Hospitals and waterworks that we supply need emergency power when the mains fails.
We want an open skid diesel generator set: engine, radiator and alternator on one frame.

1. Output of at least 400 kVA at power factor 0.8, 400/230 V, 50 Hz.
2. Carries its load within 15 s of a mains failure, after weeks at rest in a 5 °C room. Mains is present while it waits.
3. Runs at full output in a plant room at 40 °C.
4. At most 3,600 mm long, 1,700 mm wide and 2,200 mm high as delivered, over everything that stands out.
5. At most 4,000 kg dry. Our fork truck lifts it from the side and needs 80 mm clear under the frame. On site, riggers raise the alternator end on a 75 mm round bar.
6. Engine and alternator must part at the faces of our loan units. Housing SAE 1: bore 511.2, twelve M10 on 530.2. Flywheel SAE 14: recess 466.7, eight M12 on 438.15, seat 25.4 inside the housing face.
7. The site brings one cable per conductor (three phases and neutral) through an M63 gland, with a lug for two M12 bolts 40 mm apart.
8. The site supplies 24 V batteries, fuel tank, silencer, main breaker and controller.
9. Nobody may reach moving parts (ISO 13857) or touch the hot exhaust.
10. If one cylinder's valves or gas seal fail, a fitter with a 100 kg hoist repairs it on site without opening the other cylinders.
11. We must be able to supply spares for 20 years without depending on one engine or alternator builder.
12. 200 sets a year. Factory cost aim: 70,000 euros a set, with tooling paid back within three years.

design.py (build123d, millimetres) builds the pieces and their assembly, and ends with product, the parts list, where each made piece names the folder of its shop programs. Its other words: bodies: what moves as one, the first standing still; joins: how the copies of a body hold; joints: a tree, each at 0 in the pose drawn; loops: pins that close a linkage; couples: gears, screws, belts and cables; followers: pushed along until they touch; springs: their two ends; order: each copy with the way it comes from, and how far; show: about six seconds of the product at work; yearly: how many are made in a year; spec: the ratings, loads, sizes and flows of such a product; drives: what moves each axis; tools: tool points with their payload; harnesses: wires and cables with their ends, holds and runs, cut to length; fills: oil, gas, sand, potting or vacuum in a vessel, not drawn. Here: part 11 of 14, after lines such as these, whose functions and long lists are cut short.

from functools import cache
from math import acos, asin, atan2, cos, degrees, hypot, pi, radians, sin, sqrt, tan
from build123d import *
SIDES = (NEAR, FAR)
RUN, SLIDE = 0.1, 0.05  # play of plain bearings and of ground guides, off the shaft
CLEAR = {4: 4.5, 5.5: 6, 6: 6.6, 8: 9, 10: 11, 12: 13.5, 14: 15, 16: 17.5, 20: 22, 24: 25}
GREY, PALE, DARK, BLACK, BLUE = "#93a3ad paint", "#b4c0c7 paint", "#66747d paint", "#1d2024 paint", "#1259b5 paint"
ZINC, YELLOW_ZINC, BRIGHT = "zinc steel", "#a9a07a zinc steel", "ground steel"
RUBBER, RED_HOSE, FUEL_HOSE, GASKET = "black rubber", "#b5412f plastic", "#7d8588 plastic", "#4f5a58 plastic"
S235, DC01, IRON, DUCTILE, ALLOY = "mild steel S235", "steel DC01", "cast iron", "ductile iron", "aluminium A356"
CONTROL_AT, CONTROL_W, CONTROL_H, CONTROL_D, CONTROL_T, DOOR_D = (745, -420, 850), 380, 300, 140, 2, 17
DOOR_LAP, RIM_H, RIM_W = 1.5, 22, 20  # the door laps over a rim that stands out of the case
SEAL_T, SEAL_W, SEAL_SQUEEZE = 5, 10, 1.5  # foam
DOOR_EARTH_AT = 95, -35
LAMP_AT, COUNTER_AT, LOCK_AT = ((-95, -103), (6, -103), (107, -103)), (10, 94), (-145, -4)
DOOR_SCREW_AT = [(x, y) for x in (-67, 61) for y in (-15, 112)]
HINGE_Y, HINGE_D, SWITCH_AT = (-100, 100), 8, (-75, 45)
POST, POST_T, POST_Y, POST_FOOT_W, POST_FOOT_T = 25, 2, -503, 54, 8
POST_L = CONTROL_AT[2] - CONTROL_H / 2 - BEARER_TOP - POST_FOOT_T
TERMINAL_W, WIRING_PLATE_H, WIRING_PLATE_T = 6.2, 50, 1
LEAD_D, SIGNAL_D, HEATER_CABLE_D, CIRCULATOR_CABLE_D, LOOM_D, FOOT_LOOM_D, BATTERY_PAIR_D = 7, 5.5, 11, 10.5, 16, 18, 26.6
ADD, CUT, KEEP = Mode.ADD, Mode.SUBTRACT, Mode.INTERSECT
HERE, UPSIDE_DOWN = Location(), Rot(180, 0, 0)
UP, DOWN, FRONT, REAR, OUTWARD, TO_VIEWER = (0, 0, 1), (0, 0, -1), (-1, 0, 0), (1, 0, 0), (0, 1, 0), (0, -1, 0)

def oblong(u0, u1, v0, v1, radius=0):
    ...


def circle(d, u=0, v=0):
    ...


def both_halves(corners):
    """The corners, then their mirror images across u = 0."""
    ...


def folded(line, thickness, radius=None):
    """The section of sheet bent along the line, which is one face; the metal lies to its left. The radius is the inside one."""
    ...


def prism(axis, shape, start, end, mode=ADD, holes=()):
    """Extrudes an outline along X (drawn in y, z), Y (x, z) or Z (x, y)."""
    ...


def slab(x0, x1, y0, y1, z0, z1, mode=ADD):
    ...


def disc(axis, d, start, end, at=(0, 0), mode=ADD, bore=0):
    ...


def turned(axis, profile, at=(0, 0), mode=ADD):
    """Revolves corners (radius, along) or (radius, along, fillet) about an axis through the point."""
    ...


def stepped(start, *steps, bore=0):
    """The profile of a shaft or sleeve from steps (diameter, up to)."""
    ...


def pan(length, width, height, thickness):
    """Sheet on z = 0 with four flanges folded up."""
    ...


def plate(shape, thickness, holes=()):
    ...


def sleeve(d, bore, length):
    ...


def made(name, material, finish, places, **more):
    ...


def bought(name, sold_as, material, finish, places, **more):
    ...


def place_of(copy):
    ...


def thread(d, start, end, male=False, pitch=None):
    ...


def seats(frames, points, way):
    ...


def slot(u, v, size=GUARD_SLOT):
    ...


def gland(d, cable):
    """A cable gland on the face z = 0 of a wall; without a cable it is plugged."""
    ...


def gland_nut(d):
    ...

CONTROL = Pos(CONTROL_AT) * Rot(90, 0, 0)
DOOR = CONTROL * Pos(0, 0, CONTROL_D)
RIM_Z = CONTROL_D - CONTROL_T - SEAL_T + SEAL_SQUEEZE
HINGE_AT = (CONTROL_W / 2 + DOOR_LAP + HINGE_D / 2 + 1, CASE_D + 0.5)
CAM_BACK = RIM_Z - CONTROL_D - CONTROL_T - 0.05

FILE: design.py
def make_control_door():
    with BuildPart() as door:
        with Locations(UPSIDE_DOWN):
            pan(CONTROL_W + 2 * DOOR_LAP, CONTROL_H + 2 * DOOR_LAP, DOOR_D, CONTROL_T)
        with Locations(*LAMP_AT, LOCK_AT):
            disc("Z", 22.3, -CONTROL_T, 0, mode=CUT)  # 22 mm holes
        prism("Z", slot(*COUNTER_AT, (45.2, 45.2)), -CONTROL_T, 0, CUT)  # cutout 45
        DOOR_SCREWS.clear(door, DOOR)
    return door.part


def make_hinge_pin():
    with BuildPart() as half:
        turned("Y", stepped(-22, (HINGE_D, 0), (4, 18)))
        slab(-HINGE_D / 2 - 1 - DOOR_LAP, -2, -22, 0, -14, -1)
    return half.part


def make_hinge_eye():
    with BuildPart() as half:
        disc("Y", HINGE_D, 0, 22)
        slab(-HINGE_D / 2 - 1, -2, 0.5, 22, 1, 12)
        disc("Y", 4 + RUN, 0, 19, mode=CUT)
    return half.part


def make_panel_nut():
    return sleeve(29, 22, 5)


def make_door_lock():
    with BuildPart() as lock:
        turned("Z", [(7.05, CAM_BACK + 0.05), (11, CAM_BACK + 0.05), (11, 0), (15, 0), (13, 5), (7.05, 5)])
    return lock.part


def make_lock_insert():
    with BuildPart() as insert:
        turned("Z", stepped(CAM_BACK, (14, 5.05), (17, 6.5)))
        slab(-1.5, 1.5, -6, 6, 6.5, 10)
        slab(-4, 4, -4, 4, CAM_BACK - 3, CAM_BACK)
    return insert.part


def make_lock_cam():
    with BuildPart() as cam:
        prism("Z", oblong(-36, 9, -9, 9, 4), CAM_BACK - 3, CAM_BACK, holes=[oblong(-4, 4, -4, 4)])
        for hand in SIDES:  # ramps, which draw the door onto its seal
            prism("X", [(hand * 3, CAM_BACK), (hand * 9, CAM_BACK), (hand * 9, CAM_BACK - 2)], -36, -12, CUT)
    return cam.part


def make_lamp():
    with BuildPart() as lamp:
        turned("Z", [(0, -42), (11, -42), (11, 0), (14.5, 0), (14.5, 3), (12, 3), (12, 12, 4), (0, 12)])  # 22 mm device
    return lamp.part


def make_heater_switch():
    with BuildPart() as head:
        turned("Z", [(0, -2), (8, -2), (8, -16), (11, -16), (11, 0), (15, 0), (15, 7.5), (13.5, 9), (11.65, 9), (11.65, 2), (0, 2)])  # 22 mm device
        slab(-1.5, 1.5, 10.3, 12.7, -1.6, 0)
    return head.part


def make_switch_contacts():
    with BuildPart() as block:
        slab(-15, 15, -17, 17, -20, -12)
        disc("Z", 22.1, -16, -12, mode=CUT)
        slab(-4.9, 4.9, -20, 20, -45, -20)
        for hand in SIDES:  # terminal screws and wire entries
            disc("Z", 6.6, -45, -41, (0, hand * 15), CUT)
            disc("Z", 5.8, -43, -41, (0, hand * 15))
            slab(-2.5, 2.5, hand * 16, hand * 20, -39, -35, CUT)
    return block.part


def make_switch_knob():
    with BuildPart() as knob:
        disc("Z", 23, 2, 9.5)
        with BuildSketch(Plane.XY.offset(9.3)):
            with Locations((0, 0.5)):
                RectangleRounded(8, 27, 3.5)
        extrude(amount=15.7, taper=3)
        fillet(knob.edges().group_by(Axis.Z)[-1], 0.8)
        slab(-0.8, 0.8, 3.5, 12.5, 24.5, 25, CUT)  # pointer
    return knob.part.rotate(Axis.Z, 45)


def make_hour_counter():
    with BuildPart() as counter:
        prism("Z", oblong(-24, 24, -24, 24, 2), 0, 5)  # meter 48
        slab(-22.4, 22.4, -22.4, 22.4, -38, 0)
        slab(-16, 16, 0, 10, 4, 5, CUT)
        prism("Y", both_halves([(23, -CONTROL_T), (22, -9)]), -5, 5)  # latches
    return counter.part


def make_wiring_plate():
    (x0, y0), (x1, y1) = DOOR_SCREW_AT[0], DOOR_SCREW_AT[-1]
    with BuildPart() as bridge:
        prism("Y", folded([(x1 + 9, 0), (x1 - 12, 0), (x1 - 12, -WIRING_PLATE_H), (x0 + 12, -WIRING_PLATE_H), (x0 + 12, 0), (x0 - 9, 0)], WIRING_PLATE_T), y0 - 9, y1 + 9)  # shields the counter's terminals
        DOOR_SCREWS.clear(bridge, place_of("Wiring plate-1"))
    return bridge.part


def make_din_rail():
    with BuildPart() as rail:
        prism("X", both_halves([(13.5, 0), (13.5, 6.5), (17.5, 6.5), (17.5, 7.5), (12.5, 7.5), (12.5, 1)]), -120, 120)  # DIN rail 35 x 7.5
        with GridLocations(25, 0, 9, 1):
            prism("Z", oblong(-7.5, 7.5, -2.65, 2.65, 2.6), 0, 1, CUT)
    return rail.part


def rail_device(width, height, depth, shoulder):
    """A device on its DIN foot; the rail's face lies at z = 0."""
    with BuildPart() as device:
        prism("X", both_halves([(17.6, 0), (17.6, -1.2), (17, -1.2), (17.6, -5.5), (height / 2, -5.5), (height / 2, shoulder), (height / 4 + 1, shoulder), (height / 4 + 1, depth)]), -width / 2, width / 2)
    return device.part


def make_breaker():
    return rail_device(35.6, 85, 68, 44)


def make_contactor():
    return rail_device(35.6, 85, 60, 44)


def make_rail_terminal():
    with BuildPart() as terminal:
        prism("X", both_halves([(17.6, 5.5), (17.6, 4.3), (16, 4.3), (16, 0), (23.85, 0), (23.85, 37), (16.7, 37), (16.7, 47.5)]), -TERMINAL_W / 2, TERMINAL_W / 2)  # DIN foot
        for hand in SIDES:
            slab(-TERMINAL_W / 4, TERMINAL_W / 4, hand * 15.85, hand * 24, 18.8, 26.8, CUT)
    return terminal.part


def make_control_gland():
    return gland(20, 11)


def make_gland_nut_m20():
    return gland_nut(20)


def make_control_post():
    with BuildPart() as post:
        prism("Z", oblong(-POST / 2, POST / 2, -POST / 2, POST / 2, 2 * POST_T), 0, POST_L, holes=[oblong(*[hand * (POST / 2 - POST_T) for hand in SIDES * 2], POST_T)])
    return post.part


def make_post_foot():
    return plate(oblong(-17, 42, -POST_FOOT_W / 2, POST_FOOT_W / 2, 3), POST_FOOT_T, [circle(CLEAR[8], 30)])


def panel_thread(d, length):
    return [thread(d, (0, 0, 0), (0, 0, -length), True, 1.5)]


HINGE, LOCK, SWITCH = "weld-on lift-off hinge 8 x 44", "quarter-turn lock 22, double bit, cam 36", "panel selector switch 22 mm, 2 positions, maintained, 1 NO"
made("Control case", DC01, "#b9bcc0 paint", CONTROL)
made("Control rim", DC01, "#b9bcc0 paint", CONTROL * Pos(0, 0, RIM_Z) * UPSIDE_DOWN)
made("Control door", DC01, "#b9bcc0 paint", DOOR)
made("Door seal", "foam", RUBBER, DOOR * Pos(0, 0, -CONTROL_T - SEAL_T))
bought("Earth stud", "weld-on earth stud M4 x 10 with contact flange", S235, "copper", seats(DOOR, [(*DOOR_EARTH_AT, -CONTROL_T)], DOWN), threads=[thread(4, (0, 0, 1.5), (0, 0, 10), True)])
EARTH_NUT = bought("Nut M4", "serrated flange lock nut M4, as for an earth lug", "zinc steel", ZINC, place_of("Earth stud-1") * Pos(0, 0, 2.3), threads=[thread(4, (0, 0, 0), (0, 0, 4.5))])
bought("Mains clip", f"weld-on cable clip {HEATER_CABLE_D}", DC01, GREY, [CONTROL * Pos(CONTROL_W / 2 - CONTROL_T, 30, 98) * Rot(180, -90, 0), DOOR * Pos(140, -30, -CONTROL_T) * Rot(0, 180, 0)])

for half in ("pin", "eye"):
    bought(f"Hinge {half}", HINGE, S235, "#b9bcc0 paint", [CONTROL * Pos(HINGE_AT[0], y, HINGE_AT[1]) for y in HINGE_Y])
bought("Door lock", LOCK, "zinc", BLACK, DOOR * Pos(LOCK_AT), threads=panel_thread(22, 7.5))
for name in ("Lock insert", "Lock cam"):
    bought(name, LOCK, "zinc steel", ZINC, DOOR * Pos(LOCK_AT))
LAMPS = [bought(f"{colour.title()} lamp", f"signal lamp 22 mm, LED, 230 V AC, {colour}", "PC", finish, DOOR * Pos(at), grams=17, threads=panel_thread(22, 27))[0]
         for colour, finish, at in zip(("red", "white", "green"), ("#6b1f28 plastic", "white plastic", "#24453f plastic"), LAMP_AT)]
SWITCH_FRAME = CONTROL * Pos(CONTROL_W / 2, *SWITCH_AT) * Rot(0, 90, 0)
bought("Heater switch", SWITCH, "PA6", "black plastic", SWITCH_FRAME, grams=12, threads=[thread(22, (0, 0, -2), (0, 0, -16), True, 1.5)])
bought("Switch contacts", SWITCH, "PA6", "grey plastic", SWITCH_FRAME, grams=20)
bought("Switch knob", SWITCH, "PA6", "black plastic", SWITCH_FRAME, grams=7)
PANEL_NUTS = bought("Panel nut", "panel nut M22 x 1.5", "PA6", "black plastic", seats([place_of(copy) for copy in (*LAMPS, "Door lock-1")], [(0, 0, -CONTROL_T)], DOWN), threads=[thread(22, (0, 0, 0), (0, 0, 5), pitch=1.5)])
